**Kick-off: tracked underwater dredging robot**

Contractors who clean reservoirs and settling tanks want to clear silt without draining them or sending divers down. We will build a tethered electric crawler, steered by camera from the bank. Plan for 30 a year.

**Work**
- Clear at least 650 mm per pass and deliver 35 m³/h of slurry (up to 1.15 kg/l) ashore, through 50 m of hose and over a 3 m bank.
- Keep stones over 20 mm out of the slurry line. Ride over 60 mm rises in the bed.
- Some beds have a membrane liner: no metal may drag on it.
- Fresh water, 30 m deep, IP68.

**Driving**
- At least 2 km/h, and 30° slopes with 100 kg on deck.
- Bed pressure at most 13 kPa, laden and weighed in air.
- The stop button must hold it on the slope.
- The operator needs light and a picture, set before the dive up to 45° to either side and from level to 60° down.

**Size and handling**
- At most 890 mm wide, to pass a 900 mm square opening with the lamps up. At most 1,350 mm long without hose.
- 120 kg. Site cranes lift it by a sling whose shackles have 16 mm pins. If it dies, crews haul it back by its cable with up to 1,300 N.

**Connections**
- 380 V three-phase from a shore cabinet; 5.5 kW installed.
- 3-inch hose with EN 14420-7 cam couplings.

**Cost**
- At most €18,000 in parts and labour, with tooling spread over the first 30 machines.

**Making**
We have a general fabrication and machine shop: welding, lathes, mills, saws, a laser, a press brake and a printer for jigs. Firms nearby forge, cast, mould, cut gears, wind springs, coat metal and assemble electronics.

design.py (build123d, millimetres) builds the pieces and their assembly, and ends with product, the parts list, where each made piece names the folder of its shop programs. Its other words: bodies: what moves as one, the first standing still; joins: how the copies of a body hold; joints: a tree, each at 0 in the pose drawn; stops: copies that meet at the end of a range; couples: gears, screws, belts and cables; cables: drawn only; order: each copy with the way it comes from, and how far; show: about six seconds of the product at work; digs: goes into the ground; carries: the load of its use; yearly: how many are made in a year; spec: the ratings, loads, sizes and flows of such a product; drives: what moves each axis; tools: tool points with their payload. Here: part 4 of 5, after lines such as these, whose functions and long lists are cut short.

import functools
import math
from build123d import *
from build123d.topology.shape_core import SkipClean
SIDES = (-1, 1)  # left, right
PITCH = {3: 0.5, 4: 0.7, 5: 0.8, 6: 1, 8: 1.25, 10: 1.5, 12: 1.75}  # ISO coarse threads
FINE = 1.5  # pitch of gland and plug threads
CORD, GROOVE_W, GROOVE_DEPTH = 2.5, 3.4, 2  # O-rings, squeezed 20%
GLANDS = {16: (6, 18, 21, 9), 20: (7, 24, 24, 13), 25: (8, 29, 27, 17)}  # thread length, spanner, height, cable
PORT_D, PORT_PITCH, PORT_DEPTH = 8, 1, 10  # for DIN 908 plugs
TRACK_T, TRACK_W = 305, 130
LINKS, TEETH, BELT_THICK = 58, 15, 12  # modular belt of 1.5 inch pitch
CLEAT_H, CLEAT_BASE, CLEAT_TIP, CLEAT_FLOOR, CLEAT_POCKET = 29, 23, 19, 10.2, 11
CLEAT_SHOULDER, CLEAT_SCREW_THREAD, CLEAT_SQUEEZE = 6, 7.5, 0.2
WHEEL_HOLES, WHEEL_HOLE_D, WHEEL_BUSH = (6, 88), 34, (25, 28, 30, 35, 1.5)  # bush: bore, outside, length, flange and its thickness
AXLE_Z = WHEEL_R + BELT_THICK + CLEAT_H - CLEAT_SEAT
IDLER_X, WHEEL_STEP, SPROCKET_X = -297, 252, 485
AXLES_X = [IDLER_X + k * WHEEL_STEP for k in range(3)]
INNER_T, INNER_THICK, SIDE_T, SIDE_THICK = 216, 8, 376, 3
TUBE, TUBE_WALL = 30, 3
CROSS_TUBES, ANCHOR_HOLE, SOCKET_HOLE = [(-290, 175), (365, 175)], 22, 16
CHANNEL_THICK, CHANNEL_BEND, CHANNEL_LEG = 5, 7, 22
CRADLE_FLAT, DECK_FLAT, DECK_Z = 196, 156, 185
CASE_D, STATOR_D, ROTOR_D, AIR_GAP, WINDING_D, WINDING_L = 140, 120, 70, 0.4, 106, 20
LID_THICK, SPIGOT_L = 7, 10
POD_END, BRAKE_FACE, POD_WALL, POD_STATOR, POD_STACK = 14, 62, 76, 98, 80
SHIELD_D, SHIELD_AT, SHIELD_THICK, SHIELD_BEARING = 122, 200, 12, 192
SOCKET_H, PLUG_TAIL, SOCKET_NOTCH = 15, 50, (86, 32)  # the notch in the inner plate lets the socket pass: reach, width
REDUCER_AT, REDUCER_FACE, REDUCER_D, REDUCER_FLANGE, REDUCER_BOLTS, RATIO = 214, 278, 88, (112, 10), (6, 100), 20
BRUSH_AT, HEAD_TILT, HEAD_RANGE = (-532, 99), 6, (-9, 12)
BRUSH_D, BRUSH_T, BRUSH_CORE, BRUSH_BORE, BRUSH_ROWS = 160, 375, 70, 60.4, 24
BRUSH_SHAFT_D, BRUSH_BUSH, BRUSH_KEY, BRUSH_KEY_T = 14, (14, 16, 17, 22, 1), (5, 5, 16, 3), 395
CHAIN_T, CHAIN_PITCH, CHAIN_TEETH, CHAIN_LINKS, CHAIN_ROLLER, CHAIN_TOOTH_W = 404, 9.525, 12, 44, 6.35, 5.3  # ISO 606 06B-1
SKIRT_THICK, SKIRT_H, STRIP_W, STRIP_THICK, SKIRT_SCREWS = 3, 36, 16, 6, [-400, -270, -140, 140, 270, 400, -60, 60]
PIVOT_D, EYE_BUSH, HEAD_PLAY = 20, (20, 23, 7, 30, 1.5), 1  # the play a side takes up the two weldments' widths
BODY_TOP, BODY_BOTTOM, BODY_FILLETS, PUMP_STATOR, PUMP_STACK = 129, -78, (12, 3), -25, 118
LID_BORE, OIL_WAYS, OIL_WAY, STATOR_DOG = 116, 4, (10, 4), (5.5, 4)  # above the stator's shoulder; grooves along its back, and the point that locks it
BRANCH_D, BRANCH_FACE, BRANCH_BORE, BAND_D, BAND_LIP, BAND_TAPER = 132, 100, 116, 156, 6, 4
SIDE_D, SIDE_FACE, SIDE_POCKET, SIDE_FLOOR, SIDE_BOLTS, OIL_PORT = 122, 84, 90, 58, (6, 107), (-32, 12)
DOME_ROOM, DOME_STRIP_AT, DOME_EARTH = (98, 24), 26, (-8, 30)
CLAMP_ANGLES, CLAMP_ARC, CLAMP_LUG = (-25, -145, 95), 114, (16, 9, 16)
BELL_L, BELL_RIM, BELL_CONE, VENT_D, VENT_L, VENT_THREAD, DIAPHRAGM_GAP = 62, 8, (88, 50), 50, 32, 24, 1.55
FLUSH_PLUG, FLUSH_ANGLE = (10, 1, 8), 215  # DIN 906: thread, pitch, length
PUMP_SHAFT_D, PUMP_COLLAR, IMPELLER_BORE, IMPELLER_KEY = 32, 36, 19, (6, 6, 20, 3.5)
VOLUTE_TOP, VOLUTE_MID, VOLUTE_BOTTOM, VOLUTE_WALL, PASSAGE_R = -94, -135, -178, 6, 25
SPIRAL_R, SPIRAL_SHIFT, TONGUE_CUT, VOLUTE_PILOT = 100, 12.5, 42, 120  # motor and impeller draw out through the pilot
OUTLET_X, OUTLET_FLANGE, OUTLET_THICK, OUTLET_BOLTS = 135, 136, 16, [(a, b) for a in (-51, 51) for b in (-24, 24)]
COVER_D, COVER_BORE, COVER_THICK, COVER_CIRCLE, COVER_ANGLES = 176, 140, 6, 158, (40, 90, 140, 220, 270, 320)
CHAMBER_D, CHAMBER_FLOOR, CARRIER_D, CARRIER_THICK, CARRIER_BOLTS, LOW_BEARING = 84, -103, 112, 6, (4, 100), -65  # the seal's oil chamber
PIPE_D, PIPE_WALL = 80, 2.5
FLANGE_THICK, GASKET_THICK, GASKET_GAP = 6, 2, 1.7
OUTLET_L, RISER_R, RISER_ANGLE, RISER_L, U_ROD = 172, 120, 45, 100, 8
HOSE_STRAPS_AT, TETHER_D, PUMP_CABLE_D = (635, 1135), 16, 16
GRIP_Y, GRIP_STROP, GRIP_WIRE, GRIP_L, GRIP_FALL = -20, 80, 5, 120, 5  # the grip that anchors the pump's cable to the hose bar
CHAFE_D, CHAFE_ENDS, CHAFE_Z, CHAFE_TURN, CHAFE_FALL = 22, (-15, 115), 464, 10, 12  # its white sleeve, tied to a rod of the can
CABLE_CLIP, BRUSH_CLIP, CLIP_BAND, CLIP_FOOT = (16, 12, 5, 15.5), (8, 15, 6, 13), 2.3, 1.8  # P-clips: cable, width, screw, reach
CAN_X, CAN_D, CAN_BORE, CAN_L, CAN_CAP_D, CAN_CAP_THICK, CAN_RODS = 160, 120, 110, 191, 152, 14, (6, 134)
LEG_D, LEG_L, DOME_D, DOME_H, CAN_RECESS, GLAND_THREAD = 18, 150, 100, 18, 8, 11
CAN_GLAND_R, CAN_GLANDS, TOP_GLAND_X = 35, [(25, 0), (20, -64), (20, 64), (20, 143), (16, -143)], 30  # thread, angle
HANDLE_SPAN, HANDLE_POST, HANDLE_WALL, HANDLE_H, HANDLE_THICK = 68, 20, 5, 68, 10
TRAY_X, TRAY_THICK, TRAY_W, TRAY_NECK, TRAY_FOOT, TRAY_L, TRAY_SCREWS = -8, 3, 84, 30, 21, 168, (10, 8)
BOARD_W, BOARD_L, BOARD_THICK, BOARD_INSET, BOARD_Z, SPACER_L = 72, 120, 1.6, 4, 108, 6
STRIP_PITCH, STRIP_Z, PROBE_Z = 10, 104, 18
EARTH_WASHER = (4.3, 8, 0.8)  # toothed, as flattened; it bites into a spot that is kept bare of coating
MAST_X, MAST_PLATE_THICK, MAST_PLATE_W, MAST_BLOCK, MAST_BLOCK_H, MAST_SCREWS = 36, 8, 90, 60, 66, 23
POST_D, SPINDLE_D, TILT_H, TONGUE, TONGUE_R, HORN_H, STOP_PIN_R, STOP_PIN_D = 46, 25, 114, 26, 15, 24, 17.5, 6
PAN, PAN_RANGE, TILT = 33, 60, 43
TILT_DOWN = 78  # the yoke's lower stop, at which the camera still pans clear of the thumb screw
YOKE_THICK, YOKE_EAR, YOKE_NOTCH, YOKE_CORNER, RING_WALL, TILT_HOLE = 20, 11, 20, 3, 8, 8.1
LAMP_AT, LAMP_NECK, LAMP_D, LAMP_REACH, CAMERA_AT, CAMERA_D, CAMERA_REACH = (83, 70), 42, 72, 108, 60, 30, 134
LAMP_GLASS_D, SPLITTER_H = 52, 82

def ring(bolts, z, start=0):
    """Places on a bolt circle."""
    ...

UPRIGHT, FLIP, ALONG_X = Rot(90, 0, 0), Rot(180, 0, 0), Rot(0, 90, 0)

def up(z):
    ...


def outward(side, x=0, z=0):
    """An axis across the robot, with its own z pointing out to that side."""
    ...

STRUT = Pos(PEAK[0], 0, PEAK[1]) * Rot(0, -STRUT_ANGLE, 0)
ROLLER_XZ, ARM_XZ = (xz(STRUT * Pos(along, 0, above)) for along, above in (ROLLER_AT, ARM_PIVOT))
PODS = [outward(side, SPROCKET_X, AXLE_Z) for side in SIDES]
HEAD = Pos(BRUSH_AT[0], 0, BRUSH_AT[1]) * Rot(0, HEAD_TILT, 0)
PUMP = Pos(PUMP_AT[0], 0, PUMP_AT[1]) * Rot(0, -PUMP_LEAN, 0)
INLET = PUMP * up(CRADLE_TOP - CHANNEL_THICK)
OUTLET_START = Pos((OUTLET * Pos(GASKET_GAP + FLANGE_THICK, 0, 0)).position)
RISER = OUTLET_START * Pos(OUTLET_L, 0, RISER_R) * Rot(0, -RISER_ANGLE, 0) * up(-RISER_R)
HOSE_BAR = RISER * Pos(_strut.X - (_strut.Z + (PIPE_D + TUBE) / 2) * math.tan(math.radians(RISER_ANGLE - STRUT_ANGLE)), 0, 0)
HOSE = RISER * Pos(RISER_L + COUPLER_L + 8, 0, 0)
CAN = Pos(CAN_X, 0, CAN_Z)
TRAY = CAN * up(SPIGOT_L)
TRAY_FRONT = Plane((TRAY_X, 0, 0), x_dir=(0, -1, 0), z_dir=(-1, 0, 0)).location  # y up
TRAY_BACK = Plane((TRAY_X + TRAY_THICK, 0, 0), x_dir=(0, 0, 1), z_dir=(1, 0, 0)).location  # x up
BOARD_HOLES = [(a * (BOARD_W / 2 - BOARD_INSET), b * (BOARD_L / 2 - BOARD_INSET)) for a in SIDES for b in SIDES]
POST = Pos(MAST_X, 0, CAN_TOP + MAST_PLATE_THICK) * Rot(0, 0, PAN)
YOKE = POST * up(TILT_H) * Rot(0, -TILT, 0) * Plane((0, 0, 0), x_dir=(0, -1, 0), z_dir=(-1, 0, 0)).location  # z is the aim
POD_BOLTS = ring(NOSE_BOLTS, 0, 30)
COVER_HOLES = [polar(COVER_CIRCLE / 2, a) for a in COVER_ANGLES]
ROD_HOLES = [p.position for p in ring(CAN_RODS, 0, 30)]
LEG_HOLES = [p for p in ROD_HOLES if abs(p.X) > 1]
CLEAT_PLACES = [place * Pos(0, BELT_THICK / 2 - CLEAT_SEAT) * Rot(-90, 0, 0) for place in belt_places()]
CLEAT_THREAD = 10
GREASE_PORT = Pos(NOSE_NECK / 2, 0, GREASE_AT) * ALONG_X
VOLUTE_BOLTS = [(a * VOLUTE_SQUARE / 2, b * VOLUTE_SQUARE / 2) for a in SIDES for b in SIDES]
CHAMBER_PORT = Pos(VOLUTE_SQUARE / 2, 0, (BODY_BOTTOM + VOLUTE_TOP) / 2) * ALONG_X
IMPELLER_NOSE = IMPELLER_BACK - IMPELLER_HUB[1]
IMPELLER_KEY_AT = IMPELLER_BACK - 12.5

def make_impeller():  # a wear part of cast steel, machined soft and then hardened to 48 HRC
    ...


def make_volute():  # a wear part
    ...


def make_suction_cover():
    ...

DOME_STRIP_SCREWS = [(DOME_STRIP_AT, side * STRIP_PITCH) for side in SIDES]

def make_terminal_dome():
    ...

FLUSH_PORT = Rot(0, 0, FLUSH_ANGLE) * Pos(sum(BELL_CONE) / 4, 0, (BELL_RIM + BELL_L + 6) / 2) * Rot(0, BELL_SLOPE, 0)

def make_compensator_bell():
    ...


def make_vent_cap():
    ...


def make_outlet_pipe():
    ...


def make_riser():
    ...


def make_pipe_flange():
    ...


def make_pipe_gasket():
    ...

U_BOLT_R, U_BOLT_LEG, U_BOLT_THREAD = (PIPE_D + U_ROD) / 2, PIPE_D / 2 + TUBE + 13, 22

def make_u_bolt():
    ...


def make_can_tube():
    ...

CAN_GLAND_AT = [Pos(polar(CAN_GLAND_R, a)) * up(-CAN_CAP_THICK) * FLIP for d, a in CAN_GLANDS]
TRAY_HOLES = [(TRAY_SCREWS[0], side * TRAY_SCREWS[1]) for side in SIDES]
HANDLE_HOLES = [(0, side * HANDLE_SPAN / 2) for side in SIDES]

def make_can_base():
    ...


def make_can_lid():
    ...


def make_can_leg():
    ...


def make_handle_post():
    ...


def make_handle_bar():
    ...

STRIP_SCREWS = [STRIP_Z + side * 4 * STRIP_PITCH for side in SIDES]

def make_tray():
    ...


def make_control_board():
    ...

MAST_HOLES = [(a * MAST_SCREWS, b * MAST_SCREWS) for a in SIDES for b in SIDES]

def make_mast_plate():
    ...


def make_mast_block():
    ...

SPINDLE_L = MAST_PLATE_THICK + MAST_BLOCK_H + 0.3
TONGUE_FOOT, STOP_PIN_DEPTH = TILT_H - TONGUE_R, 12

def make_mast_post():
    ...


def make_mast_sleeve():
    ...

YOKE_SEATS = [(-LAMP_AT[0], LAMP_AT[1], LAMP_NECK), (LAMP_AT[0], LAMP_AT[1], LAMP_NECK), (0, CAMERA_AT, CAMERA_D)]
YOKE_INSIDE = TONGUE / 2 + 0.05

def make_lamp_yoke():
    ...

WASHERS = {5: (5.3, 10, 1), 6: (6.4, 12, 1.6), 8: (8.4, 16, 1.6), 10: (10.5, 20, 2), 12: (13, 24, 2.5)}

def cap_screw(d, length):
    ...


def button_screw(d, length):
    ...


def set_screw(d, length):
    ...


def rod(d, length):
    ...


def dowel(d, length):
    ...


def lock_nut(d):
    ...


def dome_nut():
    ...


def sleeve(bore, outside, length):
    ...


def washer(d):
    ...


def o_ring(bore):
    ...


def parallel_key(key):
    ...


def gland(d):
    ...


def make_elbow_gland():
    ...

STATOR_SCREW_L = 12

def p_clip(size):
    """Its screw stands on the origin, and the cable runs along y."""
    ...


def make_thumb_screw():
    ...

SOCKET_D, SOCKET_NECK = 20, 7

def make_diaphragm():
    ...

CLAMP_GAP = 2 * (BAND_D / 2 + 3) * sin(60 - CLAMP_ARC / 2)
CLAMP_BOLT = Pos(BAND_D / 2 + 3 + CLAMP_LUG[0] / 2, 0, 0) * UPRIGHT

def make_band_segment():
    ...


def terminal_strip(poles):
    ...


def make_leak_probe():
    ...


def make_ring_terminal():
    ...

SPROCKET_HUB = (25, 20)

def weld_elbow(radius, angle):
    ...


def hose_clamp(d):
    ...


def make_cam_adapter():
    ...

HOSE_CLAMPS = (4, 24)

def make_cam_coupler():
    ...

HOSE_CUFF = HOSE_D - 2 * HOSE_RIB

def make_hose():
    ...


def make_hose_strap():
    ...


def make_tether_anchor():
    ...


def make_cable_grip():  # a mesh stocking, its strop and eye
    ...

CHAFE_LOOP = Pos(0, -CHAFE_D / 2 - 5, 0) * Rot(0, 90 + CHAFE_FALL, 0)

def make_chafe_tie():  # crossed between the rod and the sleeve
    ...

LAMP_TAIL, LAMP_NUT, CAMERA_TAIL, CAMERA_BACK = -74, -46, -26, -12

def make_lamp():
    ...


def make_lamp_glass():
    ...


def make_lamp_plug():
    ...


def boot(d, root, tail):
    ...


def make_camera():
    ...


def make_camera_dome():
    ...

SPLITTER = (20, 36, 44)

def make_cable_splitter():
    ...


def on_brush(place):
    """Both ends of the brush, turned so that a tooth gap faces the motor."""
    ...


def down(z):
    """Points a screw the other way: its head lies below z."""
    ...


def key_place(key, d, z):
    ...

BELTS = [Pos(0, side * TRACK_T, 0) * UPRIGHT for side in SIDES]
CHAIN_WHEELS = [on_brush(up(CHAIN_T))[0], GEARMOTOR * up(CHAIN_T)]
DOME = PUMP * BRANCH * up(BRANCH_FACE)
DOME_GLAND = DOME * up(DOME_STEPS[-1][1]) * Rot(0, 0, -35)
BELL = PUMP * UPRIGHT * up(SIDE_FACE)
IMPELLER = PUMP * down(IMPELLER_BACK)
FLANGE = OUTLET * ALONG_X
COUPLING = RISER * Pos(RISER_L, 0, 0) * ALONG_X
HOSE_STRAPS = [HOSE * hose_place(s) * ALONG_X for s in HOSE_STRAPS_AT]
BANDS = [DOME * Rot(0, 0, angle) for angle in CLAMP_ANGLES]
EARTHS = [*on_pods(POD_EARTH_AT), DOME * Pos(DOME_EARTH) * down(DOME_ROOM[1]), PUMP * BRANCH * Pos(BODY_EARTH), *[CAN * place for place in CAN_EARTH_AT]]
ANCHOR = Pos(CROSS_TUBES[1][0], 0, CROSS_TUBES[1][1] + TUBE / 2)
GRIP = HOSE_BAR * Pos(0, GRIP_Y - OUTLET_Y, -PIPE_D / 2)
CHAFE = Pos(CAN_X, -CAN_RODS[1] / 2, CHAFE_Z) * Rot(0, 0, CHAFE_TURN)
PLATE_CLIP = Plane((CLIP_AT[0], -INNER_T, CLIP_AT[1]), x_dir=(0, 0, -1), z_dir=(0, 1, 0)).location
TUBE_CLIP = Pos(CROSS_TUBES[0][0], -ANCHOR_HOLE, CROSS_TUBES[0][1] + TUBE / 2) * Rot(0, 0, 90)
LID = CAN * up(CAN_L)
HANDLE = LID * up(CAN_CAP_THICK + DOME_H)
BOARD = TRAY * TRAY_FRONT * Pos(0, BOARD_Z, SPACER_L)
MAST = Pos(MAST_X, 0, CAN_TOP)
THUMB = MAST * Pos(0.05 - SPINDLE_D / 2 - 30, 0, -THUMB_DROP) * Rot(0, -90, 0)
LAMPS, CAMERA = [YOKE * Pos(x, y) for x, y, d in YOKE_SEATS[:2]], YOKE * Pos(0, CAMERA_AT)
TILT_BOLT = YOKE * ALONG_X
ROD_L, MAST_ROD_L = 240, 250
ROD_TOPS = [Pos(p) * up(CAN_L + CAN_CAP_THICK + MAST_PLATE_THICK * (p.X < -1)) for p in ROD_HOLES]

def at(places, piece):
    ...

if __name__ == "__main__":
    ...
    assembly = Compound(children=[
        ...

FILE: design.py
        PUMP * up(VOLUTE_MID) * make_volute(),  # Volute
        *at([PUMP * Pos(x, y, BODY_BOTTOM) for x, y in VOLUTE_BOLTS], cap_screw(6, 25)),  # Volute screw
        IMPELLER * make_impeller(),  # Impeller
        PUMP * key_place(IMPELLER_KEY, IMPELLER_BORE, IMPELLER_KEY_AT) * parallel_key(IMPELLER_KEY),  # Impeller key
        PUMP * down(IMPELLER_NOSE) * sleeve(6.6, 28, 3),  # Impeller washer
        PUMP * down(IMPELLER_NOSE - 3) * button_screw(6, 16),  # Impeller screw
        PUMP * up(VOLUTE_BOTTOM) * make_suction_cover(),  # Suction cover
        PUMP * up((VOLUTE_BOTTOM + VOLUTE_MID - PASSAGE_R) / 2) * o_ring(COVER_BORE),  # Cover ring
        *at([INLET * Pos(p) * FLIP for p in COVER_HOLES], cap_screw(6, 20)),  # Cradle screw
        DOME * make_terminal_dome(),  # Terminal dome
        DOME * up(-SPIGOT_L / 2) * o_ring(BRANCH_BORE),  # Dome ring
        *at(BANDS, make_band_segment()),  # Band segment
        *at([band * CLAMP_BOLT * up(CLAMP_GAP / 2 + CLAMP_LUG[1]) for band in BANDS], cap_screw(6, 35)),  # Band bolt
        *at([band * CLAMP_BOLT * down(-CLAMP_GAP / 2 - CLAMP_LUG[1]) for band in BANDS], lock_nut(6)),  # Band nut
        DOME_GLAND * make_elbow_gland(),  # Elbow gland
        DOME * Pos(DOME_STRIP_AT, 0) * down(DOME_ROOM[1]) * Rot(0, 0, 90) * terminal_strip(4),  # Pump terminals
        *at([DOME * Pos(x, y) * down(DOME_ROOM[1] - 4) for x, y in DOME_STRIP_SCREWS], cap_screw(3, 10)),  # Dome screw
        BELL * make_diaphragm(),  # Diaphragm
        BELL * up(DIAPHRAGM_GAP) * make_compensator_bell(),  # Compensator bell
        *at([BELL * place for place in ring(SIDE_BOLTS, DIAPHRAGM_GAP + BELL_RIM)], cap_screw(5, 20)),  # Bell screw
        BELL * up(DIAPHRAGM_GAP + BELL_L) * make_vent_cap(),  # Vent cap
        BELL * up(DIAPHRAGM_GAP) * FLUSH_PORT * set_screw(FLUSH_PLUG[0], FLUSH_PLUG[2]),  # Flush plug
        # discharge
        FLANGE * make_pipe_gasket(),  # Pipe gasket
        FLANGE * up(GASKET_GAP) * make_pipe_flange(),  # Pipe flange
        *at([FLANGE * Pos(b, a, GASKET_GAP + FLANGE_THICK) for a, b in OUTLET_BOLTS], cap_screw(8, 20)),  # Flange screw
        OUTLET_START * make_outlet_pipe(),  # Outlet pipe
        OUTLET_START * Pos(OUTLET_L, 0, 0) * weld_elbow(RISER_R, RISER_ANGLE),  # Riser elbow
        RISER * make_riser(),  # Riser
        HOSE_BAR * make_u_bolt(),  # U bolt
        *at([HOSE_BAR * Pos(0, side * U_BOLT_R) * down(-PIPE_D / 2 - TUBE) for side in SIDES], washer(8)),  # U bolt washer

        *at([HOSE_BAR * Pos(0, side * U_BOLT_R) * down(-PIPE_D / 2 - TUBE - WASHERS[8][2]) for side in SIDES], lock_nut(8)),  # U bolt nut
        COUPLING * make_cam_adapter(),  # Cam adapter
        COUPLING * make_cam_coupler(),  # Cam coupler
        HOSE * make_hose(),  # Hose
        *at([HOSE * ALONG_X * up(z) for z in HOSE_CLAMPS], hose_clamp(HOSE_CUFF)),  # Hose clamp
        *at(HOSE_STRAPS, make_hose_strap()),  # Hose strap
        ANCHOR * make_tether_anchor(),  # Tether anchor
        *at([ANCHOR * Pos(0, side * ANCHOR_HOLE, 6) for side in SIDES], cap_screw(6, 20)),  # Anchor screw
        *at([ANCHOR * Pos(0, side * ANCHOR_HOLE) * down(-TUBE_WALL) for side in SIDES], lock_nut(6)),  # Anchor nut
        GRIP * make_cable_grip(),  # Cable grip
        GRIP * up(GRIP_WIRE) * cap_screw(8, 50),  # Grip bolt
        GRIP * down(-TUBE) * lock_nut(8),  # Grip nut
        CHAFE * make_chafe_tie(),  # Chafe tie
        CHAFE * CHAFE_LOOP * up(CHAFE_ENDS[0]) * sleeve(PUMP_CABLE_D + 0.5, CHAFE_D, CHAFE_ENDS[1] - CHAFE_ENDS[0]),  # Chafe sleeve
        PLATE_CLIP * p_clip(CABLE_CLIP),  # Plate clip
        PLATE_CLIP * up(CLIP_FOOT) * button_screw(5, 20),  # Plate clip screw
        PLATE_CLIP * down(-INNER_THICK) * lock_nut(5),  # Plate clip nut
        TUBE_CLIP * p_clip(BRUSH_CLIP),  # Tube clip
        TUBE_CLIP * up(CLIP_FOOT) * button_screw(6, 16),  # Tube clip screw
        TUBE_CLIP * down(-TUBE_WALL) * lock_nut(6),  # Tube clip nut
        # junction can
        *at([Pos(CAN_X, 0, DECK_Z) * Pos(p) for p in LEG_HOLES], make_can_leg()),  # Can leg
        *at([Pos(CAN_X, 0, DECK_Z) * Pos(p) * down(-CHANNEL_THICK) for p in LEG_HOLES], cap_screw(8, 20)),  # Leg screw
        CAN * make_can_base(),  # Can base
        CAN * make_can_tube(),  # Can tube
        LID * make_can_lid(),  # Can lid
        *at([CAN * up(z) for z in (SPIGOT_L / 2, CAN_L - SPIGOT_L / 2)], o_ring(CAN_BORE)),  # Can ring
        *at([CAN * top * up(8) for top in ROD_TOPS if top.position.X > -1], rod(8, ROD_L)),  # Tie rod
        *at([CAN * top * up(8) for top in ROD_TOPS if top.position.X < -1], rod(8, MAST_ROD_L)),  # Mast rod
        *at([CAN * top for top in ROD_TOPS], dome_nut()),  # Dome nut
        *at([CAN * Pos(p) * down(-CAN_CAP_THICK) for p in ROD_HOLES if p not in LEG_HOLES], lock_nut(8)),  # Rod nut
        CAN * CAN_GLAND_AT[0] * gland(25),  # Tether gland
        *at([CAN * place for place in CAN_GLAND_AT[1:4]], gland(20)),  # Can gland
        *at([CAN * CAN_GLAND_AT[4], HANDLE * Pos(TOP_GLAND_X, 0)], gland(16)),  # Small gland
        *at([HANDLE * Pos(p) for p in HANDLE_HOLES], make_handle_post()),  # Handle post
        HANDLE * up(HANDLE_H) * make_handle_bar(),  # Handle bar
        *at([HANDLE * Pos(p) * up(HANDLE_H + HANDLE_THICK) for p in HANDLE_HOLES], button_screw(8, 90)),  # Handle screw
        TRAY * make_tray(),  # Tray
        *at([TRAY * Pos(x, y, TRAY_THICK) for x, y in TRAY_HOLES], cap_screw(5, 12)),  # Tray screw
        BOARD * make_control_board(),  # Control board
        *at([BOARD * Pos(x, y, -SPACER_L) for x, y in BOARD_HOLES], sleeve(3.2, 6, SPACER_L)),  # Board spacer
        *at([BOARD * Pos(x, y, BOARD_THICK) for x, y in BOARD_HOLES], cap_screw(3, 12)),  # Board screw
        TRAY * TRAY_BACK * Pos(STRIP_Z, 0) * terminal_strip(12),  # Motor terminals
        *at([TRAY * TRAY_BACK * Pos(z, 0, 4) for z in STRIP_SCREWS] + [TRAY * TRAY_FRONT * Pos(0, PROBE_Z, 4)], cap_screw(3, 8)),  # Strip screw
        TRAY * TRAY_FRONT * Pos(0, PROBE_Z) * make_leak_probe(),  # Leak probe
        *at(EARTHS, sleeve(*EARTH_WASHER)),  # Earth washer
        *at([place * up(EARTH_WASHER[2]) for place in EARTHS], make_ring_terminal()),  # Earth terminal
        *at([place * up(EARTH_WASHER[2] + 0.8) for place in EARTHS], cap_screw(4, 8)),  # Earth screw
        # mast
        MAST * make_mast_plate(),  # Mast plate
        MAST * make_mast_block(),  # Mast block
        *at([MAST * Pos(x, y, MAST_PLATE_THICK) for x, y in MAST_HOLES], button_screw(6, 20)),  # Block screw
        THUMB * make_thumb_screw(),  # Pan screw
        POST * make_mast_post(),  # Mast post
        POST * Pos(STOP_PIN_R, 0, STOP_PIN_DEPTH - 16) * dowel(STOP_PIN_D, 16),  # Pan stop pin
        POST * up(-SPINDLE_L) * make_mast_sleeve(),  # Mast sleeve
        POST * down(-SPINDLE_L - 30) * cap_screw(10, 45),  # Sleeve screw
        POST * up(SPLITTER_H) * make_cable_splitter(),  # Cable splitter
        POST * Pos(POST_D / 2 + SPLITTER[0], 0, SPLITTER_H) * ALONG_X * cap_screw(5, 30),  # Splitter screw
        YOKE * make_lamp_yoke(),  # Lamp yoke
        TILT_BOLT * up(YOKE_INSIDE + YOKE_EAR) * cap_screw(8, 60),  # Tilt bolt
        TILT_BOLT * down(-YOKE_INSIDE - YOKE_EAR) * lock_nut(8),  # Tilt nut
        *at(LAMPS, make_lamp()),  # Lamp
        *at(LAMPS, make_lamp_glass()),  # Lamp glass
        *at([lamp * up(LAMP_REACH - 7) for lamp in LAMPS], sleeve(LAMP_GLASS_D, LAMP_D - 12, 6)),  # Lamp ring
        *at(LAMPS, make_lamp_plug()),  # Lamp plug
        *at(LAMPS, boot(16, LAMP_NUT, LAMP_TAIL)),  # Lamp boot
        CAMERA * make_camera(),  # Camera
        CAMERA * make_camera_dome(),  # Camera dome
        CAMERA * boot(CAMERA_D - 1, CAMERA_BACK, CAMERA_TAIL),  # Camera boot
        *at([YOKE * Pos(x, y + d / 2 + 7.95) * Rot(-90, 0, 0) for x, y, d in YOKE_SEATS], set_screw(5, 8)),  # Yoke set screw
    ])


# ================================================================ the product
def xyz(place):
    return [round(v, 3) for v in place.position]


def aim(place):
    return [round(v, 6) for v in Plane(place).z_dir]


def named(batch, *names):
    """The copies of one batch (0 left, 1 right). A pair gives a name and how many a batch holds."""
    pairs = [name if isinstance(name, tuple) else (name, 1) for name in names]
    return [f"{name}-{batch * count + k + 1}" for name, count in pairs for k in range(count)]


def one(*names):
    return named(0, *names)


def thread(male, d, pitch, place, length):
    return {"male": male, "d": d, "pitch": pitch, "from": xyz(place), "to": xyz(place * up(-length))}


def unit(name, material, finish, grams, *threads, **more):
    return {"bought": name, "material": material, "finish": finish, "grams": grams, **({"threads": list(threads)} if threads else {}), **more}


def brass_gland(d, cables, grams):
    return unit(f"nickel-plated brass cable gland M{d} x 1.5, cable {cables} mm, IP68, 5 bar", "brass", "nickel", grams, thread(True, d, FINE, up(0), GLANDS[d][0]))


def polymer_bush(size, grams):
    return unit("flanged polymer plain bush {} x {} x {}, flange {}, for use under water".format(*size), ACETAL, "black plastic", grams)


SHEET, BAR, TUBING, STAINLESS, ACETAL = "aluminium 5052-H32", "aluminium 6061-T6", "aluminium 6063-T6", "stainless steel 316", "acetal (POM)"
BARE, STEEL, BLACK, PUMP_GREY = "aluminium", "stainless steel", "#1c1c1e anodised aluminium", "#b4aea0 anodised aluminium"
MADE = [
    (SHEET, BARE, "Inner plate, Side plate, Pump cradle, Can deck, Hood, End plate, Head arm, Motor bed, Mast plate, Tray, Skirt strip, Doubler, Suction duct, Duct end, Bed shim"),
    (BAR, BARE, "Cross tube, Front strut, Rear strut, Deck beam, Hose bar"),  # 6061 keeps more of its strength beside the welds than 6063
    (TUBING, BARE, "Suction pipe, Head spigot, Brush tube"),
    (TUBING, "#3c3e42 paint", "Outlet pipe, Riser"),
    (SHEET, "#3c3e42 paint", "Pipe flange"),
    (BAR, BARE, "Pivot block, Jack block, Tension arm, Bearing cap, Can leg, Handle post, Mast block, End shield, Inner spacer, Outer spacer, Bearing carrier"),
    (BAR, "#d4d4d0 anodised aluminium", "Can tube, Can base"),
    (BAR, "#8c8a84 anodised aluminium", "Motor housing, Pod lid, Drive nose, Can lid"),
    (BAR, PUMP_GREY, "Pump lid, Seal plate, Terminal dome, Compensator bell"),
    (BAR, BLACK, "Mast post, Lamp yoke, Handle bar"),
    ("aluminium A356", "#b4aea0 paint", "Pump body"),
    ("cast iron", "#3c3e42 paint", "Volute"),
    ("alloy steel 42CrMo4", "#3c3e42 paint", "Impeller"),
    (STAINLESS, STEEL, "Wheel axle, Idler axle, Axle spacer, Roller axle, Brush shaft, Motor shaft, Hub ring, Pivot bush, U bolt"),
    ("stainless steel 420", STEEL, "Output shaft, Pump shaft"),
    ("HDPE", "black plastic", "Road wheel, Suction cover"),
    (ACETAL, "black plastic", "Sprocket"),
    (ACETAL, "white plastic", "Apex roller, Brush plug, Brush spacer, Thrust spacer, Vent cap"),
    (BAR, "#d8c020 paint", "Mast sleeve"),
    ("TPU", "black rubber", "Cleat"),
    ("rubber NR", "black rubber", "Skirt"),
    ("rubber NBR", "black rubber", "Pipe gasket"),
    ("FR4", "green plastic", "Control board"),
]
STANDARD = {
    "ISO4762 M3x8": "Strip screw", "ISO4762 M3x10": "Dome screw", "ISO4762 M3x12": "Board screw", "ISO4762 M4x8": "Earth screw", "ISO4762 M4x50": "Brake screw", "ISO4762 M5x12": "Tray screw",
    "ISO4762 M5x16": "Carrier screw", "ISO4762 M5x20": "Bell screw, Nose screw, Seal plate screw", "ISO4762 M5x30": "Splitter screw",
    "ISO4762 M6x20": "Reducer screw, Pod screw, Cradle screw, Anchor screw", "ISO4762 M6x25": "Volute screw", "ISO4762 M6x35": "Band bolt", "ISO4762 M8x20": "Flange screw, Leg screw",
    "ISO4762 M8x35": "Anode screw", "ISO4762 M8x50": "Grip bolt", "ISO4762 M8x60": "Tilt bolt", "ISO4762 M10x45": "Sleeve screw", "ISO4762 M12x30": "Axle screw",
    "ISO4762 M12x45": "Pivot screw", "ISO4762 M12x50": "Arm screw", "ISO7380 M5x10": "Cap screw", "ISO7380 M5x12": "Skirt screw", "ISO7380 M5x16": "Pod lid screw",
    "ISO7380 M5x20": "Pump lid screw, Plate clip screw", "ISO7380 M6x16": "Impeller screw, Foot screw, Tube clip screw", "ISO7380 M6x20": "Block screw", "ISO7380 M6x25": "Bed screw",
    "ISO7380 M8x20": "Roller screw, Sprocket screw", "ISO7380 M8x35": "Idler screw", "ISO7380 M8x90": "Handle screw", "ISO7380 M10x20": "Plate screw",
    "ISO4017 M12x45": "Stop bolt", "ISO4017 M10x60": "Jack bolt", "ISO4026 M5x6": "Chain set screw", "ISO4026 M5x8": "Yoke set screw, Grease plug", f"ROD M8x{ROD_L}": "Tie rod",
    f"ROD M8x{MAST_ROD_L}": "Mast rod", "ISO4032 M10": "Jack nut", "ISO7040 M5": "Plate clip nut", "ISO7040 M6": "Anchor nut, Band nut, Bed nut, Tube clip nut",
    "ISO7040 M8": "Anode nut, U bolt nut, Rod nut, Tilt nut, Idler nut, Grip nut", "ISO7040 M12": "Stop nut",
    "DIN1587 M8": "Dome nut", "ISO7089 M10": "Plate washer", "ISO7089 M8": "U bolt washer", "ISO7089 M6": "Foot washer", "ISO2338 6x16": "Pan stop pin",
}
BEARINGS = {"6203": ("Rear", "Top"), "6204": ("Front",), "6205": ("Output", "Low")}
O_RINGS = {"Pod lid ring": STATOR_D, "Nose ring": SHIELD_D, "Pump lid ring": LID_BORE, "Pump ring": STATOR_D, "Carrier ring": CHAMBER_D, "Pilot ring": VOLUTE_PILOT,
           "Cover ring": COVER_BORE, "Dome ring": BRANCH_BORE, "Can ring": CAN_BORE}
DRIVE_MOTOR = "frameless induction motor 120 x 80, 1.1 kW, 380 V, 4 poles, 1500 r/min, with a thermal protector in its star point"
PUMP_MOTOR = "frameless induction motor 120 x 118, oil-filled, 3 kW, 380 V, 2 poles, 2850 r/min, with a thermal protector in its star point"
BRAKE = "spring-applied brake 4 N m, 24 V, bore 14, 87 x 42.3, flange"
REDUCER = "planetary gearbox 88, ratio 20, 160 N m"
GEARMOTOR_NAME = "submersible planetary gear motor 64 x 210, 48 V, 200 W, 120 r/min, 12 N m, IP68, 5 bar"
FACE_SEAL_NAME = ("cartridge double mechanical face seal for the oil chamber of a submersible pump, caged seats 40 x 8, shaft 25, 48 long as fitted, silicon carbide, NBR bellows, "
                  "faces loaded with 90 N, 5 bar from either side")
COUPLING_NAME = "cam coupling EN 14420-7, 3 inch, aluminium: adapter with weld end, coupler with hose tail and NBR gasket"
SLEEVE_NAME = "corrugated suction hose sleeve with plain cuffs, bore 80, rubber NR with wire"
LAMP_NAME, CAMERA_NAME = "underwater LED lamp 24 V 20 W, IP68, with plug", "underwater colour camera 12 V 2 W, IP68"  # both are ordered for 5 bar or more
UNITS = {
    "Drive stator": unit(DRIVE_MOTOR, "steel", "copper", 5300), "Drive rotor": unit(DRIVE_MOTOR, "steel", "steel", 2000),
    "Pump stator": unit(PUMP_MOTOR, "steel", "copper", 7400), "Pump rotor": unit(PUMP_MOTOR, "steel", "steel", 2700),
    "Brake body": unit(BRAKE, "steel", "zinc steel", 1000), "Brake disc": unit(BRAKE, "steel", "steel", 100),
    "Reducer case": unit(REDUCER, "steel", "blackened steel", 2100), "Reducer input": unit(REDUCER, "steel", "steel", 170), "Reducer output": unit(REDUCER, "steel", "steel", 330),
    "Gearmotor case": unit(GEARMOTOR_NAME, "aluminium", "black paint", 2100), "Gearmotor shaft": unit(GEARMOTOR_NAME, "stainless steel", STEEL, 100),
    "Face seal seat": unit(FACE_SEAL_NAME, "ceramic", "dark grey plastic", 20), "Face seal cup": unit(FACE_SEAL_NAME, "rubber NBR", "black rubber", 3),
    "Face seal head": unit(FACE_SEAL_NAME, "stainless steel", STEEL, 80), "Face seal cage": unit(FACE_SEAL_NAME, "stainless steel", STEEL, 45),
    "Stator screw": unit("set screw with dog point ISO 4028 M8 x 16, stainless A4", STAINLESS, STEEL, 4, thread(True, 8, PITCH[8], up(0), STATOR_SCREW_L)),
    "Axle washer": unit("heavy washer DIN 7349 M12, 13 x 30 x 6, stainless A4", STAINLESS, STEEL, 27),
    "Earth washer": unit("serrated lock washer DIN 6798 A 4.3, stainless A4", STAINLESS, STEEL, 0.2),
    "Brush pin": unit("slotted spring pin ISO 8752 5 x 70, stainless", STAINLESS, STEEL, 7),
    "Output seal": unit("rotary shaft seal 35 x 52 x 6, pressure type BABSL, 10 bar, nbr", "rubber NBR", "black rubber", 18),
    "Mud seal": unit("rotary shaft seal 35 x 62 x 7, pressure type BABSL with dust lip, 10 bar, nbr", "rubber NBR", "black rubber", 35),
    "V ring": unit("V-ring VL-120, for 115 to 125, nbr", "rubber NBR", "black rubber", 12),
    "Motor key": unit("parallel key DIN6885 A 5 x 5 x 16, steel C45", "steel C45", "steel", 3),
    "Output key": unit("parallel key DIN6885 A 8 x 7 x 40, steel C45", "steel C45", "steel", 17),
    "Impeller key": unit("parallel key DIN6885 A 6 x 6 x 20, stainless A4", STAINLESS, STEEL, 5),
    "Chain key": unit("parallel key DIN6885 A 5 x 5 x 16, stainless A4", STAINLESS, STEEL, 3),
    "Shaft circlip": unit("shaft circlip DIN 471 25 x 1.2, groove 23.9 x 1.3", "spring steel", "blackened steel", 2, flexible=True),
    "Bore circlip": unit("bore circlip DIN 472 52 x 2, groove 55 x 2.15", "spring steel", "blackened steel", 8, flexible=True),
    "Roller washer": unit("large washer DIN 440 R M8, 9 x 28 x 3, stainless A4", STAINLESS, STEEL, 13),
    "Impeller washer": unit("ribbed lock washer 6.6 x 28 x 3, stainless A4", STAINLESS, STEEL, 14),
    "Board spacer": unit("spacer sleeve 3.2 x 6 x 6, nylon", "PA6", "white plastic", 0.2),
    "Brush bush": polymer_bush(BRUSH_BUSH, 1.5), "Wheel bush": polymer_bush(WHEEL_BUSH, 6), "Eye bush": polymer_bush(EYE_BUSH, 1.5),
    "Pod socket": unit("underwater bulkhead socket M20 x 1.5 with O-ring and tails, 6 poles, keyed, 600 V 10 A, IP68, 5 bar", STAINLESS, STEEL, 55,
                       thread(True, SOCKET_D, FINE, up(0), SOCKET_NECK), thread(True, SOCKET_D, FINE, up(SOCKET_H), SOCKET_H - SOCKET_NECK)),
    "Pod plug": unit("moulded underwater cable plug with locking sleeve M20 x 1.5, 6 poles, keyed, 600 V 10 A, IP68, 5 bar", ACETAL, "black plastic", 40,
                     thread(False, SOCKET_D, FINE, up(SOCKET_H), SOCKET_H - SOCKET_NECK)),
    "Can gland": brass_gland(20, "7 to 13", 40), "Tether gland": brass_gland(25, "10 to 17", 60), "Small gland": brass_gland(16, "5 to 9", 22),
    "Elbow gland": unit("nickel-plated brass elbow barrier cable gland M25 x 1.5, cable 10 to 17 mm, IP68, with an oil-proof resin pot that seals the bared strands of each core, 10 bar",
                        "brass", "nickel", 150, thread(True, 25, FINE, up(0), GLANDS[25][0])),
    "Filler plug": unit("screw plug DIN908 M12x1.5 with sealing ring, stainless A4", STAINLESS, STEEL, 11, thread(True, 12, FINE, up(0), 12)),
    "Port plug": unit("screw plug DIN908 M8x1 with sealing ring, stainless A4", STAINLESS, STEEL, 5, thread(True, PORT_D, PORT_PITCH, up(0), 8)),
    "Flush plug": unit("taper screw plug DIN906 M10x1, brass", "brass", "brass", 4, thread(True, *FLUSH_PLUG[:2], up(0), FLUSH_PLUG[2])),
    "Pan screw": unit("knurled thumb screw M8 x 30, stainless A4", STAINLESS, STEEL, 60, thread(True, 8, PITCH[8], up(0), 30)),
    "Track belt": unit(f"modular belt chain, acetal, 1.5 inch pitch, 130 wide, {LINKS} links with drive lugs, dovetails and M5 inserts", ACETAL, "#e4e0d4 plastic", 2900,
                       *[thread(False, 5, PITCH[5], place, CLEAT_THREAD) for place in CLEAT_PLACES]),
    "Cleat screw": unit("socket shoulder screw 6 x 10, short thread M5 x 7.5, stainless A4, with a locking patch", STAINLESS, STEEL, 6, thread(True, 5, PITCH[5], up(CLEAT_SQUEEZE - CLEAT_FLOOR), CLEAT_SCREW_THREAD)),
    "Brush": unit("strip roller brush 160 x 750, polypropylene bristles on a 70 core for a 60 tube", "PP", "black plastic", 2300),
    "Chain sprocket": unit("sprocket 06B-1, 12 teeth, bore 14 with keyway and M5 set screw, stainless", STAINLESS, STEEL, 80,
                           thread(False, 5, PITCH[5], up(-12) * Rot(0, -90, 0) * up(SPROCKET_HUB[0] / 2), (SPROCKET_HUB[0] - BRUSH_SHAFT_D) / 2)),
    "Chain": unit(f"roller chain 06B-1, {CHAIN_LINKS} links, hardened steel, zinc-nickel plated, 9 kN breaking load", "steel", "nickel", 170),
    "Diaphragm": unit("dished diaphragm 122, six holes, NBR with fabric", "rubber NBR", "black rubber", 35),
    "Band segment": unit("segment of a three-piece V-band clamp 156, stainless A4", STAINLESS, STEEL, 130),
    "Earth terminal": unit("ring terminal M4, 1.5 to 2.5 mm2, tinned copper", "copper", "tin", 1),
    "Pump terminals": unit("terminal strip, 4 poles, 4 mm2, 450 V, 32 A", "PA6", "white plastic", 14),
    "Motor terminals": unit("terminal strip, 12 poles, 4 mm2, 450 V, 32 A", "PA6", "white plastic", 42),
    "Leak probe": unit("leak probe with two stainless pins, 24 V", "PA6", "black plastic", 4),
    "Anode": unit("magnesium disc anode 50 x 12, for fresh water", "magnesium", "zinc", 35),
    "Inlet elbow": unit("butt-weld elbow 80 x 2.5, 90 degrees, radius 80, aluminium 6063", TUBING, BARE, 210),
    "Riser elbow": unit("butt-weld elbow 80 x 2.5, 45 degrees, radius 120, aluminium 6063", TUBING, "#3c3e42 paint", 160),
    "Suction sleeve": unit(SLEEVE_NAME, "rubber NR", "black rubber", 210), "Sleeve cuff": unit(SLEEVE_NAME, "rubber NR", "black rubber", 50),
    "Sleeve clamp": unit("worm-drive hose clamp 80 to 100, stainless A4", STAINLESS, STEEL, 40),
    "Motor clamp": unit("T-bolt band clamp 63 to 68, stainless A4, on a slotted aluminium saddle", STAINLESS, STEEL, 130),
    "Hose clamp": unit("worm-drive hose clamp 70 to 90, stainless A4", STAINLESS, STEEL, 38),
    "Cam adapter": unit(COUPLING_NAME, TUBING, BARE, 230),
    "Cam coupler": unit(COUPLING_NAME, "aluminium", "#77746c paint", 750),
    "Hose": unit("spiral suction and delivery hose, PVC, bore 76", "PVC", "#e0504c plastic", 1600),
    "Hose strap": unit("cable tie 9 x 450, nylon", "PA6", "black plastic", 7, flexible=True),
    "Tether anchor": unit("moulded tether termination with strain anchor and two legs, polyurethane", "TPU", "black plastic", 160),
    "Cable grip": unit("wire mesh cable grip for 15 to 20 mm, with strop and eye, stainless A4, 3 kN", STAINLESS, STEEL, 70),
    "Chafe sleeve": unit("PVC hose 16 x 22, 130 long", "PVC", "white plastic", 30),
    "Chafe tie": unit("cable tie 9 x 200, nylon", "PA6", "black plastic", 3, flexible=True),
    "Plate clip": unit("P-clip 16 mm, band 12 wide, rubber-lined stainless, M5", STAINLESS, STEEL, 8),
    "Tube clip": unit("P-clip 8 mm, band 15 wide, rubber-lined stainless, M6", STAINLESS, STEEL, 7),
    "Cable splitter": unit("moulded splitter connector, one plug to three sockets, 24 V 5 A, IP68, 5 bar", "TPU", "black plastic", 45),
    "Lamp": unit(LAMP_NAME, "aluminium", "#3a1c1c anodised aluminium", 480), "Lamp glass": unit(LAMP_NAME, "glass", "#c8c4b0 plastic", 25),
    "Lamp ring": unit(LAMP_NAME, "stainless steel", STEEL, 10), "Lamp plug": unit(LAMP_NAME, "stainless steel", STEEL, 40), "Lamp boot": unit(LAMP_NAME, "rubber CR", "black rubber", 5),
    "Camera": unit(CAMERA_NAME, "stainless steel", STEEL, 300), "Camera dome": unit(CAMERA_NAME, "glass", "black plastic", 2), "Camera boot": unit(CAMERA_NAME, "rubber CR", "black rubber", 5),
}
PIECES = {
    **{name: {"folder": name.lower().replace(" ", "_"), "material": material, "finish": finish} for material, finish, names in MADE for name in names.split(", ")},
    **{name: {"bought": size, "material": STAINLESS, "finish": STEEL} for size, names in STANDARD.items() for name in names.split(", ")},
    **{f"{where} bearing {part}": {"bought": f"BEARING {size}"} for size, places in BEARINGS.items() for where in places for part in ("inner", "outer")},
    **{name: {"bought": f"ORING {bore - 2 * GROOVE_DEPTH}x{CORD}", "material": "rubber NBR"} for name, bore in O_RINGS.items()},
    **UNITS,
}
PIECES["Compensator bell"]["threads"] = [thread(False, VENT_THREAD, FINE, up(BELL_L), 14)]
PIECES["Can leg"]["threads"] = [thread(False, 8, PITCH[8], end, 24) for end in (up(LEG_L), FLIP)]
PIECES["Vent cap"]["threads"] = [thread(True, VENT_THREAD, FINE, up(-3), 10)]

# ---------------------------------------------------------------- what moves, and what drives it
LAMP_PARTS, CAMERA_PARTS = ("Lamp", "Lamp glass", "Lamp ring", "Lamp plug", "Lamp boot"), ("Camera", "Camera dome", "Camera boot")
HANDS, WHEELS = ("left", "right"), ("idler", "front wheel", "rear wheel")
FORWARD = [0, -1, 0]  # wheels that turn about this drive the robot ahead; the brush, turning so, sweeps the silt back to the suction port
BODIES = {"chassis": one("Inner plate")}
JOINTS, COUPLES, DRIVES = [], [], []


def hinge(name, on, place, axis, copies, **more):
    BODIES[name] = copies
    JOINTS.append({"name": name, "type": "hinge", "on": on, "moves": name, "at": xyz(place), "axis": axis, **more})


for k, (hand, side) in enumerate(zip(HANDS, SIDES)):
    track, sprocket, belt = f"{hand} track", *named(k, "Sprocket", "Track belt")
    hinge(track, "chassis", PODS[k] * up(TRACK_T), FORWARD,
          named(k, "Sprocket", "Hub ring", ("Sprocket screw", 6), "Output shaft", "Output key", ("Output bearing inner", 2), "Inner spacer", "Shaft circlip", "Reducer output"))
    hinge(f"{hand} rotor", "chassis", PODS[k] * up(POD_STATOR), FORWARD,
          named(k, "Motor shaft", "Drive rotor", "Rear bearing inner", "Front bearing inner", ("Motor key", 2), "Brake disc", "Reducer input"))
    COUPLES.append({"follows": f"{hand} rotor", "drive": track, "ratio": RATIO, "between": named(k, "Reducer input", "Reducer output"), "unit": True})
    # 7 N m at 1500 r/min (53 Hz), 20:1, 80% through reducer and seals: 2.6 km/h. The inverter limits the peak to what the reducer bears.
    DRIVES.append({"joint": track, "by": named(k, "Drive stator", "Drive rotor"), "rated": 112, "peak": 160, "speed": 1500 * 6 / RATIO, "brake": True})
    idlers = [*zip(WHEELS, [(x, AXLE_Z) for x in AXLES_X], named(k, ("Road wheel", 3))), ("apex roller", ROLLER_XZ, *named(k, "Apex roller"))]
    for j, (name, centre, copy) in enumerate(idlers):
        bushes = named(len(WHEELS) * k + j, ("Wheel bush", 2)) if name in WHEELS else []
        hinge(f"{hand} {name}", "chassis", outward(side, *centre) * up(TRACK_T), FORWARD, [copy, *bushes])
        COUPLES.append({"follows": f"{hand} {name}", "drive": track, "between": [copy, sprocket], "belt": belt})

hinge("head", "chassis", Pos(IDLER_X, 0, AXLE_Z), [0, 1, 0],
      one("Hood", ("End plate", 2), ("Head arm", 2), ("Eye bush", 2), "Suction duct", ("Duct end", 2), "Head spigot", "Skirt", "Skirt strip", ("Skirt screw", len(SKIRT_SCREWS)), ("Bearing cap", 2),
          ("Brush bush", 2), ("Cap screw", 6), "Bed shim", "Motor bed", ("Bed screw", 4), ("Bed nut", 4), "Gearmotor case", ("Motor clamp", 2), ("Foot washer", 4), ("Foot screw", 4), "Chain",
          "Sleeve cuff", "Sleeve clamp"),
      range=list(HEAD_RANGE), holds_by="load", posed=True, flexes="Suction sleeve-1")
hinge("brush", "head", HEAD, FORWARD, one("Brush", "Brush tube", ("Brush plug", 2), ("Brush shaft", 2), ("Brush pin", 2), "Brush spacer", "Thrust spacer", "Chain sprocket", "Chain key", "Chain set screw"))
hinge("brush motor", "head", CHAIN_WHEELS[1], FORWARD, one("Gearmotor shaft") + named(1, "Chain sprocket", "Chain key", "Chain set screw"))
hinge("impeller", "chassis", IMPELLER, aim(PUMP),
      one("Pump shaft", "Pump rotor", "Top bearing inner", "Low bearing inner", "Face seal head", "Impeller", "Impeller key", "Impeller washer", "Impeller screw"))
hinge("pan", "chassis", POST, [0, 0, 1], one("Mast post", "Pan stop pin", "Mast sleeve", "Sleeve screw", "Cable splitter", "Splitter screw"),
      range=[-PAN_RANGE - PAN, PAN_RANGE - PAN], holds_by=one("Pan screw", "Mast post"))
hinge("tilt", "pan", YOKE, aim(POST * Rot(-90, 0, 0)),
      one("Lamp yoke", "Tilt bolt", "Tilt nut", *[(part, 2) for part in LAMP_PARTS], *CAMERA_PARTS, ("Yoke set screw", 3)),
      range=[TILT - TILT_DOWN, TILT], holds_by=one("Lamp yoke", "Mast post"))
COUPLES.append({"follows": "brush motor", "drive": "brush", "between": ["Chain sprocket-2", "Chain sprocket-1"], "belt": "Chain-1"})
DRIVES += [{"joint": "brush", "by": one("Gearmotor case", "Gearmotor shaft"), "rated": 11.5, "peak": 23, "speed": 720},
           {"joint": "impeller", "by": one("Pump stator", "Pump rotor"), "rated": 10, "peak": 22, "speed": 2850 * 6}]
STOPS = [{"joint": joint["name"], "at": end, "between": pair} for joint in JOINTS for end in joint.get("range", [])
         for pair in [{"head": ["Head arm-1", "Pivot bush-3"], "pan": one("Pan stop pin", "Mast plate"), "tilt": one("Lamp yoke", "Mast post")}[joint["name"]]]]


def joined(how, *pairs):
    return [[a, b, how] for a, b in pairs]


JOINS = joined("weld", one("Inlet elbow", "Pump cradle"), one("Suction pipe", "Inlet elbow"), one("Suction duct", "Hood"), one("Head spigot", "Suction duct"), one("Outlet pipe", "Pipe flange"),
               one("Riser elbow", "Outlet pipe"), one("Riser", "Riser elbow"), one("Cam adapter", "Riser"))
JOINS += joined("press", one("Pump stator", "Pump body"), one("Pump rotor", "Pump shaft"), one("Top bearing inner", "Pump shaft"), one("Low bearing inner", "Pump shaft"),
                one("Top bearing outer", "Pump lid"), one("Face seal cup", "Seal plate"), ("Face seal cup-2", "Bearing carrier-1"), one("Face seal head", "Pump shaft"),
                one("Pan stop pin", "Mast post"), *[(copy, *named(k, "Road wheel")) for k in range(6) for copy in named(k, ("Wheel bush", 2))],
                one("Suction sleeve", "Suction pipe"), one("Sleeve cuff", "Head spigot"))
JOINS += joined("press", one("Hose", "Cam coupler"))  # pushed over the tail's barbs, and squeezed on to them by its two clamps
JOINS += joined("press", *zip(one(("Face seal seat", 2)), one(("Face seal cup", 2))))  # the bores squeeze the cups on to the seats
JOINS += joined("crimp", *[("Face seal cage-1", copy) for copy in one(("Face seal seat", 2))])  # the cartridge comes with its lips rolled on to the seats
JOINS += joined("clamp", *[(copy, "Hose-1") for copy in one(("Hose clamp", 2))], *zip(one(("Sleeve clamp", 2)), one("Sleeve cuff", "Suction sleeve")),
                *[(copy, "Gearmotor case-1") for copy in one(("Motor clamp", 2))], *[(copy, held) for copy in one(("Band segment", 3)) for held in one("Pump body", "Terminal dome")])
LOCKED = [("Impeller screw", 1, "Pump shaft", 1), ("Brake screw", 3, "Motor housing", 2), ("Reducer screw", 6, "Drive nose", 2), ("Sprocket screw", 6, "Output shaft", 2),
          ("Roller screw", 2, "Roller axle", 2), ("Axle screw", 1, "Wheel axle", 4), ("Pivot screw", 1, "Idler axle", 2), ("Chain set screw", 1, "Chain sprocket", 2), ("Cap screw", 3, "End plate", 2),
          ("Foot screw", 4, "Motor bed", 1), ("Skirt screw", len(SKIRT_SCREWS), "Skirt strip", 1), ("Bell screw", 6, "Pump body", 1), ("Stator screw", 1, "Pump body", 1),
          ("Carrier screw", 4, "Seal plate", 1), ("Volute screw", 4, "Volute", 1), ("Cradle screw", 6, "Volute", 1), ("Flange screw", 4, "Volute", 1),
          ("Grease plug", 1, "Drive nose", 2)]  # screw, how many in each, what they go into, its copies
JOINS += joined("glue", *[(copy, *named(k, held)) for screw, count, held, copies in LOCKED for k in range(copies) for copy in named(k, (screw, count))],
                *zip(one(("Plate screw", 6)), [axle for k in range(2) for axle in named(k, "Idler axle", ("Wheel axle", 2))]),
                *zip(one(("Earth screw", 7)), one(("Motor housing", 2), "Terminal dome", "Pump body", *["Can base"] * 3)))
JOINS += joined("tie", *[(copy, "Hose-1") for copy in one(("Hose strap", 2))], ("Chafe tie-1", "Tie rod-3"), one("Chafe tie", "Chafe sleeve"))
for k in range(2):
    plate, front, rear, beam = named(k, "Inner plate", "Front strut", "Rear strut", "Deck beam")
    JOINS += joined("weld", *[(copy, plate) for copy in (*one(("Cross tube", 2), "Pump cradle", "Can deck"), front, rear, beam, *named(k, "Doubler"))], (front, rear), (beam, front), ("Hose bar-1", rear),
                    *[(copy, front) for copy in named(k, "Pivot block", "Jack block")], *[(copy, "Hood-1") for copy in named(k, "End plate", "Head arm", "Duct end")],
                    *[(copy, "Suction duct-1") for copy in named(k, "Head arm", "Duct end")])
    JOINS += joined("press", named(k, "Drive stator", "Motor housing"), *[(copy, f"Motor shaft-{k + 1}") for copy in named(k, "Drive rotor", "Rear bearing inner", "Front bearing inner")],
                    *[(copy, f"Output shaft-{k + 1}") for copy in named(k, ("Output bearing inner", 2))], *[(copy, f"Drive nose-{k + 1}") for copy in named(k, "Output seal", "Mud seal", "V ring")],
                    named(k, "Brush bush", "Bearing cap"), named(k, "Eye bush", "Head arm"), named(k, "Brush pin", "Brush shaft"))


# ---------------------------------------------------------------- order of assembly
def put(place, travel, *copies):
    """Copies that come in along the z of place."""
    return {"put": [copy for item in copies for copy in (item if isinstance(item, list) else [item])], "from": aim(place), "travel": travel}


def first(*copies):
    return {"put": list(copies)}


def each(places, travel, copies):
    return [put(place, travel, copy) for place, copy in zip(places, copies)]


def group(name, steps, place, travel):
    return [{"group": name, "steps": steps}, put(place, travel, f"@{name}")]


def sealed(copy, seal, towards, place, travel):
    """A lid takes its O-ring on the bench, then goes in."""
    return group(f"{copy} with ring", [first(copy), put(towards, 20, seal)], place, travel)


ABOVE, BELOW, AHEAD, BEHIND, LEFT, RIGHT = up(0), FLIP, Rot(0, -90, 0), ALONG_X, outward(-1), outward(1)


def pod_steps(k):
    out, inward, n = PODS[k], PODS[k] * FLIP, functools.partial(named, k)
    rotor_steps = [first(*n("Motor shaft")), put(inward, 160, n("Drive rotor")), put(inward, 50, n("Rear bearing inner", "Rear bearing outer")),
                   put(out, 50, n("Front bearing inner", "Front bearing outer")), put(BEHIND, 20, n(("Motor key", 2)))]
    inner, outer, seals = n(("Output bearing inner", 2)), n(("Output bearing outer", 2)), n("Output seal", "Mud seal")
    nose_steps = [first(*n("Drive nose")), put(out, 70, inner[0], outer[0]), put(out, 60, n("Inner spacer", "Outer spacer")), put(out, 50, inner[1], outer[1]),
                  put(out, 30, n("Bore circlip")), *each([out] * 2, 30, seals), put(out, 120, n("Output shaft")), put(inward, 80, n("Shaft circlip")),
                  {"put": n("Output key"), "path": [[10, 0, 0], [0, -80 * SIDES[k], 0]]}, put(inward, 80, n("Reducer case", "Reducer input", "Reducer output")),
                  put(inward, 90, n(("Reducer screw", 6))), put(inward, 20, n("Nose ring")), put(out * GREASE_PORT, 12, n("Grease plug"))]
    steps = [first(*n("Motor housing")), put(out, 160, n("Drive stator")), *group(f"{HANDS[k]} rotor set", rotor_steps, out, 200), put(out, 50, n("End shield")),
             put(inward, 60, n("Brake body", "Brake disc")), put(inward, 70, n(("Brake screw", 3))), put(inward, 60, n("Earth washer")), put(inward, 60, n("Earth terminal")),
             put(inward, 65, n("Earth screw")), put(AHEAD, 10, n("Pod socket")),  # its tails are joined to winding, brake and earth before the lid goes on
             *sealed(*n("Pod lid", "Pod lid ring"), out, inward, 20), put(inward, 20, n(("Pod lid screw", 6))), *group(f"{HANDS[k]} nose", nose_steps, out, 40), put(out, 30, n(("Nose screw", 6)))]
    return [*group(f"{HANDS[k]} pod", steps, out, 240),
            *[{"put": [copy], "path": [[0, -60 * SIDES[k], 0], [0, 0, math.copysign(100, (out * bolt).position.Z - AXLE_Z)], [250, 0, 0]]} for copy, bolt in zip(n(("Pod screw", 6)), POD_BOLTS)],
            put(AHEAD, 15, n("Pod plug"))]

def track_steps(k):
    out, inward, n = PODS[k], PODS[k] * FLIP, functools.partial(named, k)
    washers, screws = n(("Roller washer", 2)), n(("Roller screw", 2))
    arm = [first(*n("Tension arm")), put(out, 30, n("Roller axle")), put(inward, 10, washers[0]), put(inward, 20, screws[0]), put(out, 130, n("Apex roller")),
           put(out, 10, washers[1]), put(out, 20, screws[1])]
    cleats = [BELTS[k] * place for place in CLEAT_PLACES]
    wheels = [step for j in range(3 * k, 3 * k + 3) for step in group(f"wheel {j + 1}", [first(*named(j, "Road wheel")), *each((inward, out), 35, named(j, ("Wheel bush", 2)))], out, 120)]
    return [put(out, 110, n("V ring")), put(out, 110, n("Sprocket")), put(out, 20, n("Hub ring")), put(out, 35, n(("Sprocket screw", 6))), put(out, 20, n("Idler axle", ("Wheel axle", 2))),
            put(inward, 40, n(("Idler screw", 4))), put(out, 150, n(("Idler nut", 4))), put(inward, 10, n(("Axle washer", 2))), put(inward, 35, n(("Axle screw", 2))),
            *wheels, put(out, 50, n(("Axle spacer", 3))), put(inward, 15, n("Anode")), put(inward, 40, n("Anode screw")), put(out, 20, n("Anode nut")),
            *group(f"{HANDS[k]} jack", [first(*n("Jack bolt")), put(STRUT * FLIP, 60, n("Jack nut"))], STRUT, 50),
            *group(f"{HANDS[k]} tensioner", arm, out, 60), put(inward, 55, n("Arm screw")),
            {"put": n("Track belt"), "in_place": "wound"},  # laid round the wheels open, and closed by its last hinge rod
            put(out, TRACK_W + 5, n(("Cleat", LINKS))), *each(cleats, 40, n(("Cleat screw", LINKS)))]


def chassis_steps():
    return [first("Inner plate-1"), put(RIGHT, 20, one(("Cross tube", 2), "Pump cradle", "Can deck")), put(RIGHT, 20, "Inner plate-2"), put(INLET * FLIP, 20, "Inlet elbow-1"),
            put(AHEAD, 20, "Suction pipe-1"), put(ABOVE, 80, one(("Deck beam", 2))), put(STRUT, 80, one(("Front strut", 2))), put(STRUT * ALONG_X, 80, one(("Rear strut", 2))),
            put(BEHIND, 60, "Hose bar-1"), put(STRUT, 20, one(("Pivot block", 2), ("Jack block", 2))), *each((LEFT, RIGHT), 20, one(("Doubler", 2))),
            *[step for name, place in (("Plate clip", PLATE_CLIP), ("Tube clip", TUBE_CLIP))
              for step in (put(place, 10, one(name)), put(place, 25, one(f"{name} screw")), put(place * FLIP, 35, one(f"{name} nut")))]]


def pump_steps():
    top, under = PUMP, PUMP * FLIP
    plate = [first("Seal plate-1"), put(top, 20, "Pump ring-1"), put(under, 30, "Pilot ring-1")]
    shaft = [first("Pump shaft-1"), put(top, 170, "Pump rotor-1"), put(top, 20, one("Top bearing inner", "Top bearing outer")),
             put(under, 105, one("Low bearing inner", "Low bearing outer")), *sealed("Bearing carrier-1", "Carrier ring-1", under, under, 110),
             put(under, 90, one(("Face seal seat", 2), ("Face seal cup", 2), "Face seal cage", "Face seal head")), *group("seal plate set", plate, under, 90), put(top, 25, one(("Carrier screw", 4))),
             put(PUMP * CHAMBER_PORT, 12, "Port plug-2")]
    dome = [first("Terminal dome-1"), put(DOME * FLIP, 20, "Dome ring-1"), put(DOME * FLIP, 40, "Earth washer-3"), put(DOME * FLIP, 40, "Pump terminals-1", "Earth terminal-3"),
            put(DOME * FLIP, 50, one(("Dome screw", 2)), "Earth screw-3"), put(DOME, 15, "Elbow gland-1")]
    steps = [first("Pump body-1"), put(under, 195, "Pump stator-1"), put(BELL, 35, "Stator screw-1"), *sealed("Pump lid-1", "Pump lid ring-1", under, top, 20),
             put(top, 25, one(("Pump lid screw", 6))), *group("pump rotor set", shaft, under, 220), put(under, 60, one(("Seal plate screw", 6))), put(PUMP * ALONG_X, 10, "Impeller key-1"),
             put(under, 60, "Impeller-1"), put(under, 40, "Impeller washer-1"), put(under, 50, "Impeller screw-1"), put(under, 90, "Volute-1"), put(top, 30, one(("Volute screw", 4))),
             *sealed("Suction cover-1", "Cover ring-1", top, under, 25),
             put(DOME, 30, "Earth washer-4"), put(DOME, 30, "Earth terminal-4"), put(DOME, 35, "Earth screw-4"), *group("dome set", dome, DOME, 20),
             *[{"put": [copy], "path": [[16.5 * v for v in aim(band * Rot(0, 0, 60) * ALONG_X)], [-120, 0, 0]]} for band, copy in zip(BANDS, one(("Band segment", 3)))],
             *each([band * CLAMP_BOLT for band in BANDS], 40, one(("Band bolt", 3))), *each([band * CLAMP_BOLT * FLIP for band in BANDS], 15, one(("Band nut", 3))),
             put(BELL, 10, "Diaphragm-1"), put(BELL, 25, "Compensator bell-1"),
             put(BELL, 25, one(("Bell screw", 6))), put(BELL, 20, "Vent cap-1"), put(BELL * FLUSH_PORT, 12, "Flush plug-1"),
             put(top, 20, one("Filler plug", "Port plug"))]  # oil goes in at the middle until it runs from the bleed port
    pipe = [first("Pipe flange-1"), put(BEHIND, 20, "Outlet pipe-1"), put(BEHIND, 20, "Riser elbow-1"), put(COUPLING, 20, "Riser-1"),
            put(COUPLING, 20, one("Cam adapter", "Cam coupler"))]  # only the adapter is welded; the coupler comes with the hose and locks on by its two cams
    return [*group("pump", steps, top, 320), put(under, 25, one(("Cradle screw", 6))), put(FLANGE, 10, "Pipe gasket-1"), *group("discharge", pipe, top, 260),
            put(FLANGE, 25, one(("Flange screw", 4))), put(RISER, 140, "U bolt-1"), put(RISER * FLIP, 20, one(("U bolt washer", 2))), put(RISER * FLIP, 20, one(("U bolt nut", 2))),
            put(RISER, 20, "Cable grip-1"), put(RISER, 55, "Grip bolt-1"), put(RISER * FLIP, 20, "Grip nut-1")]


def head_steps():
    keyed = [wheel * ALONG_X for wheel in CHAIN_WHEELS]

    def sprocket(k):
        return [put(keyed[k], 10, named(k, "Chain key")), put(LEFT, 60, named(k, "Chain sprocket")), put(keyed[k] * FLIP, 12, named(k, "Chain set screw"))]

    brush = [first("Brush-1"), put(RIGHT, 2 * BRUSH_T + 5, "Brush tube-1"), *each((LEFT, RIGHT), 45, one(("Brush plug", 2))), *each((LEFT, RIGHT), 45, one(("Brush shaft", 2))),
             *each(on_brush(UPRIGHT), 130, one(("Brush pin", 2))), put(RIGHT, 55, "Brush spacer-1"), *sprocket(0), put(LEFT, 30, "Thrust spacer-1")]
    caps = [step for k, way in enumerate((LEFT, RIGHT)) for step in (
        *group(f"{HANDS[k]} cap", [first(*named(k, "Bearing cap")), put(way * FLIP, 20, named(k, "Brush bush"))], way, 25), put(way, 15, named(k, ("Cap screw", 3))))]
    steps = [first("Hood-1"), *each((LEFT, RIGHT), 20, one(("End plate", 2))), put(BEHIND, 20, "Suction duct-1"), put(BEHIND, 30, one(("Duct end", 2))),
             put(BEHIND, 30, one(("Head arm", 2), "Head spigot")), *each((RIGHT, LEFT), 10, one(("Eye bush", 2))), put(BEHIND, 25, "Skirt-1"), put(BEHIND, 25, "Skirt strip-1"),
             put(AHEAD, 15, one(("Skirt screw", len(SKIRT_SCREWS)))), put(HEAD, 10, "Bed shim-1"), put(HEAD, 10, "Motor bed-1"), put(HEAD, 30, one(("Bed screw", 4))),
             put(HEAD * FLIP, 20, one(("Bed nut", 4))), *group("brush set", brush, BELOW, 200), *caps,
             *group("brush drive", [first(*one("Gearmotor case", "Gearmotor shaft")), put(RIGHT, 210, one(("Motor clamp", 2))), *sprocket(1)], HEAD, 20),
             put(HEAD, 10, one(("Foot washer", 4))), put(HEAD, 20, one(("Foot screw", 4))),
             {"put": ["Chain-1"], "in_place": "threaded"}]  # through the hood's slot, and closed by its connecting link
    hinges = [step for k, way in enumerate((RIGHT, LEFT)) for step in (
        put(way, 20, named(k, "Pivot bush"), named(k + 2, "Pivot bush")), put(way, 50, named(k, "Pivot screw", "Stop bolt")),
        {"put": named(k, "Stop nut"), "path": [[0, 18.5 * SIDES[k], 0], [55, 0, 0], [0, 200 * SIDES[k], 0]]})]
    return [*group("sleeve set", [first(*one("Suction sleeve", "Sleeve cuff")), *each((AHEAD, BEHIND), 25, one(("Sleeve clamp", 2)))], AHEAD, 220), *group("brush head", steps, AHEAD, 220), *hinges]
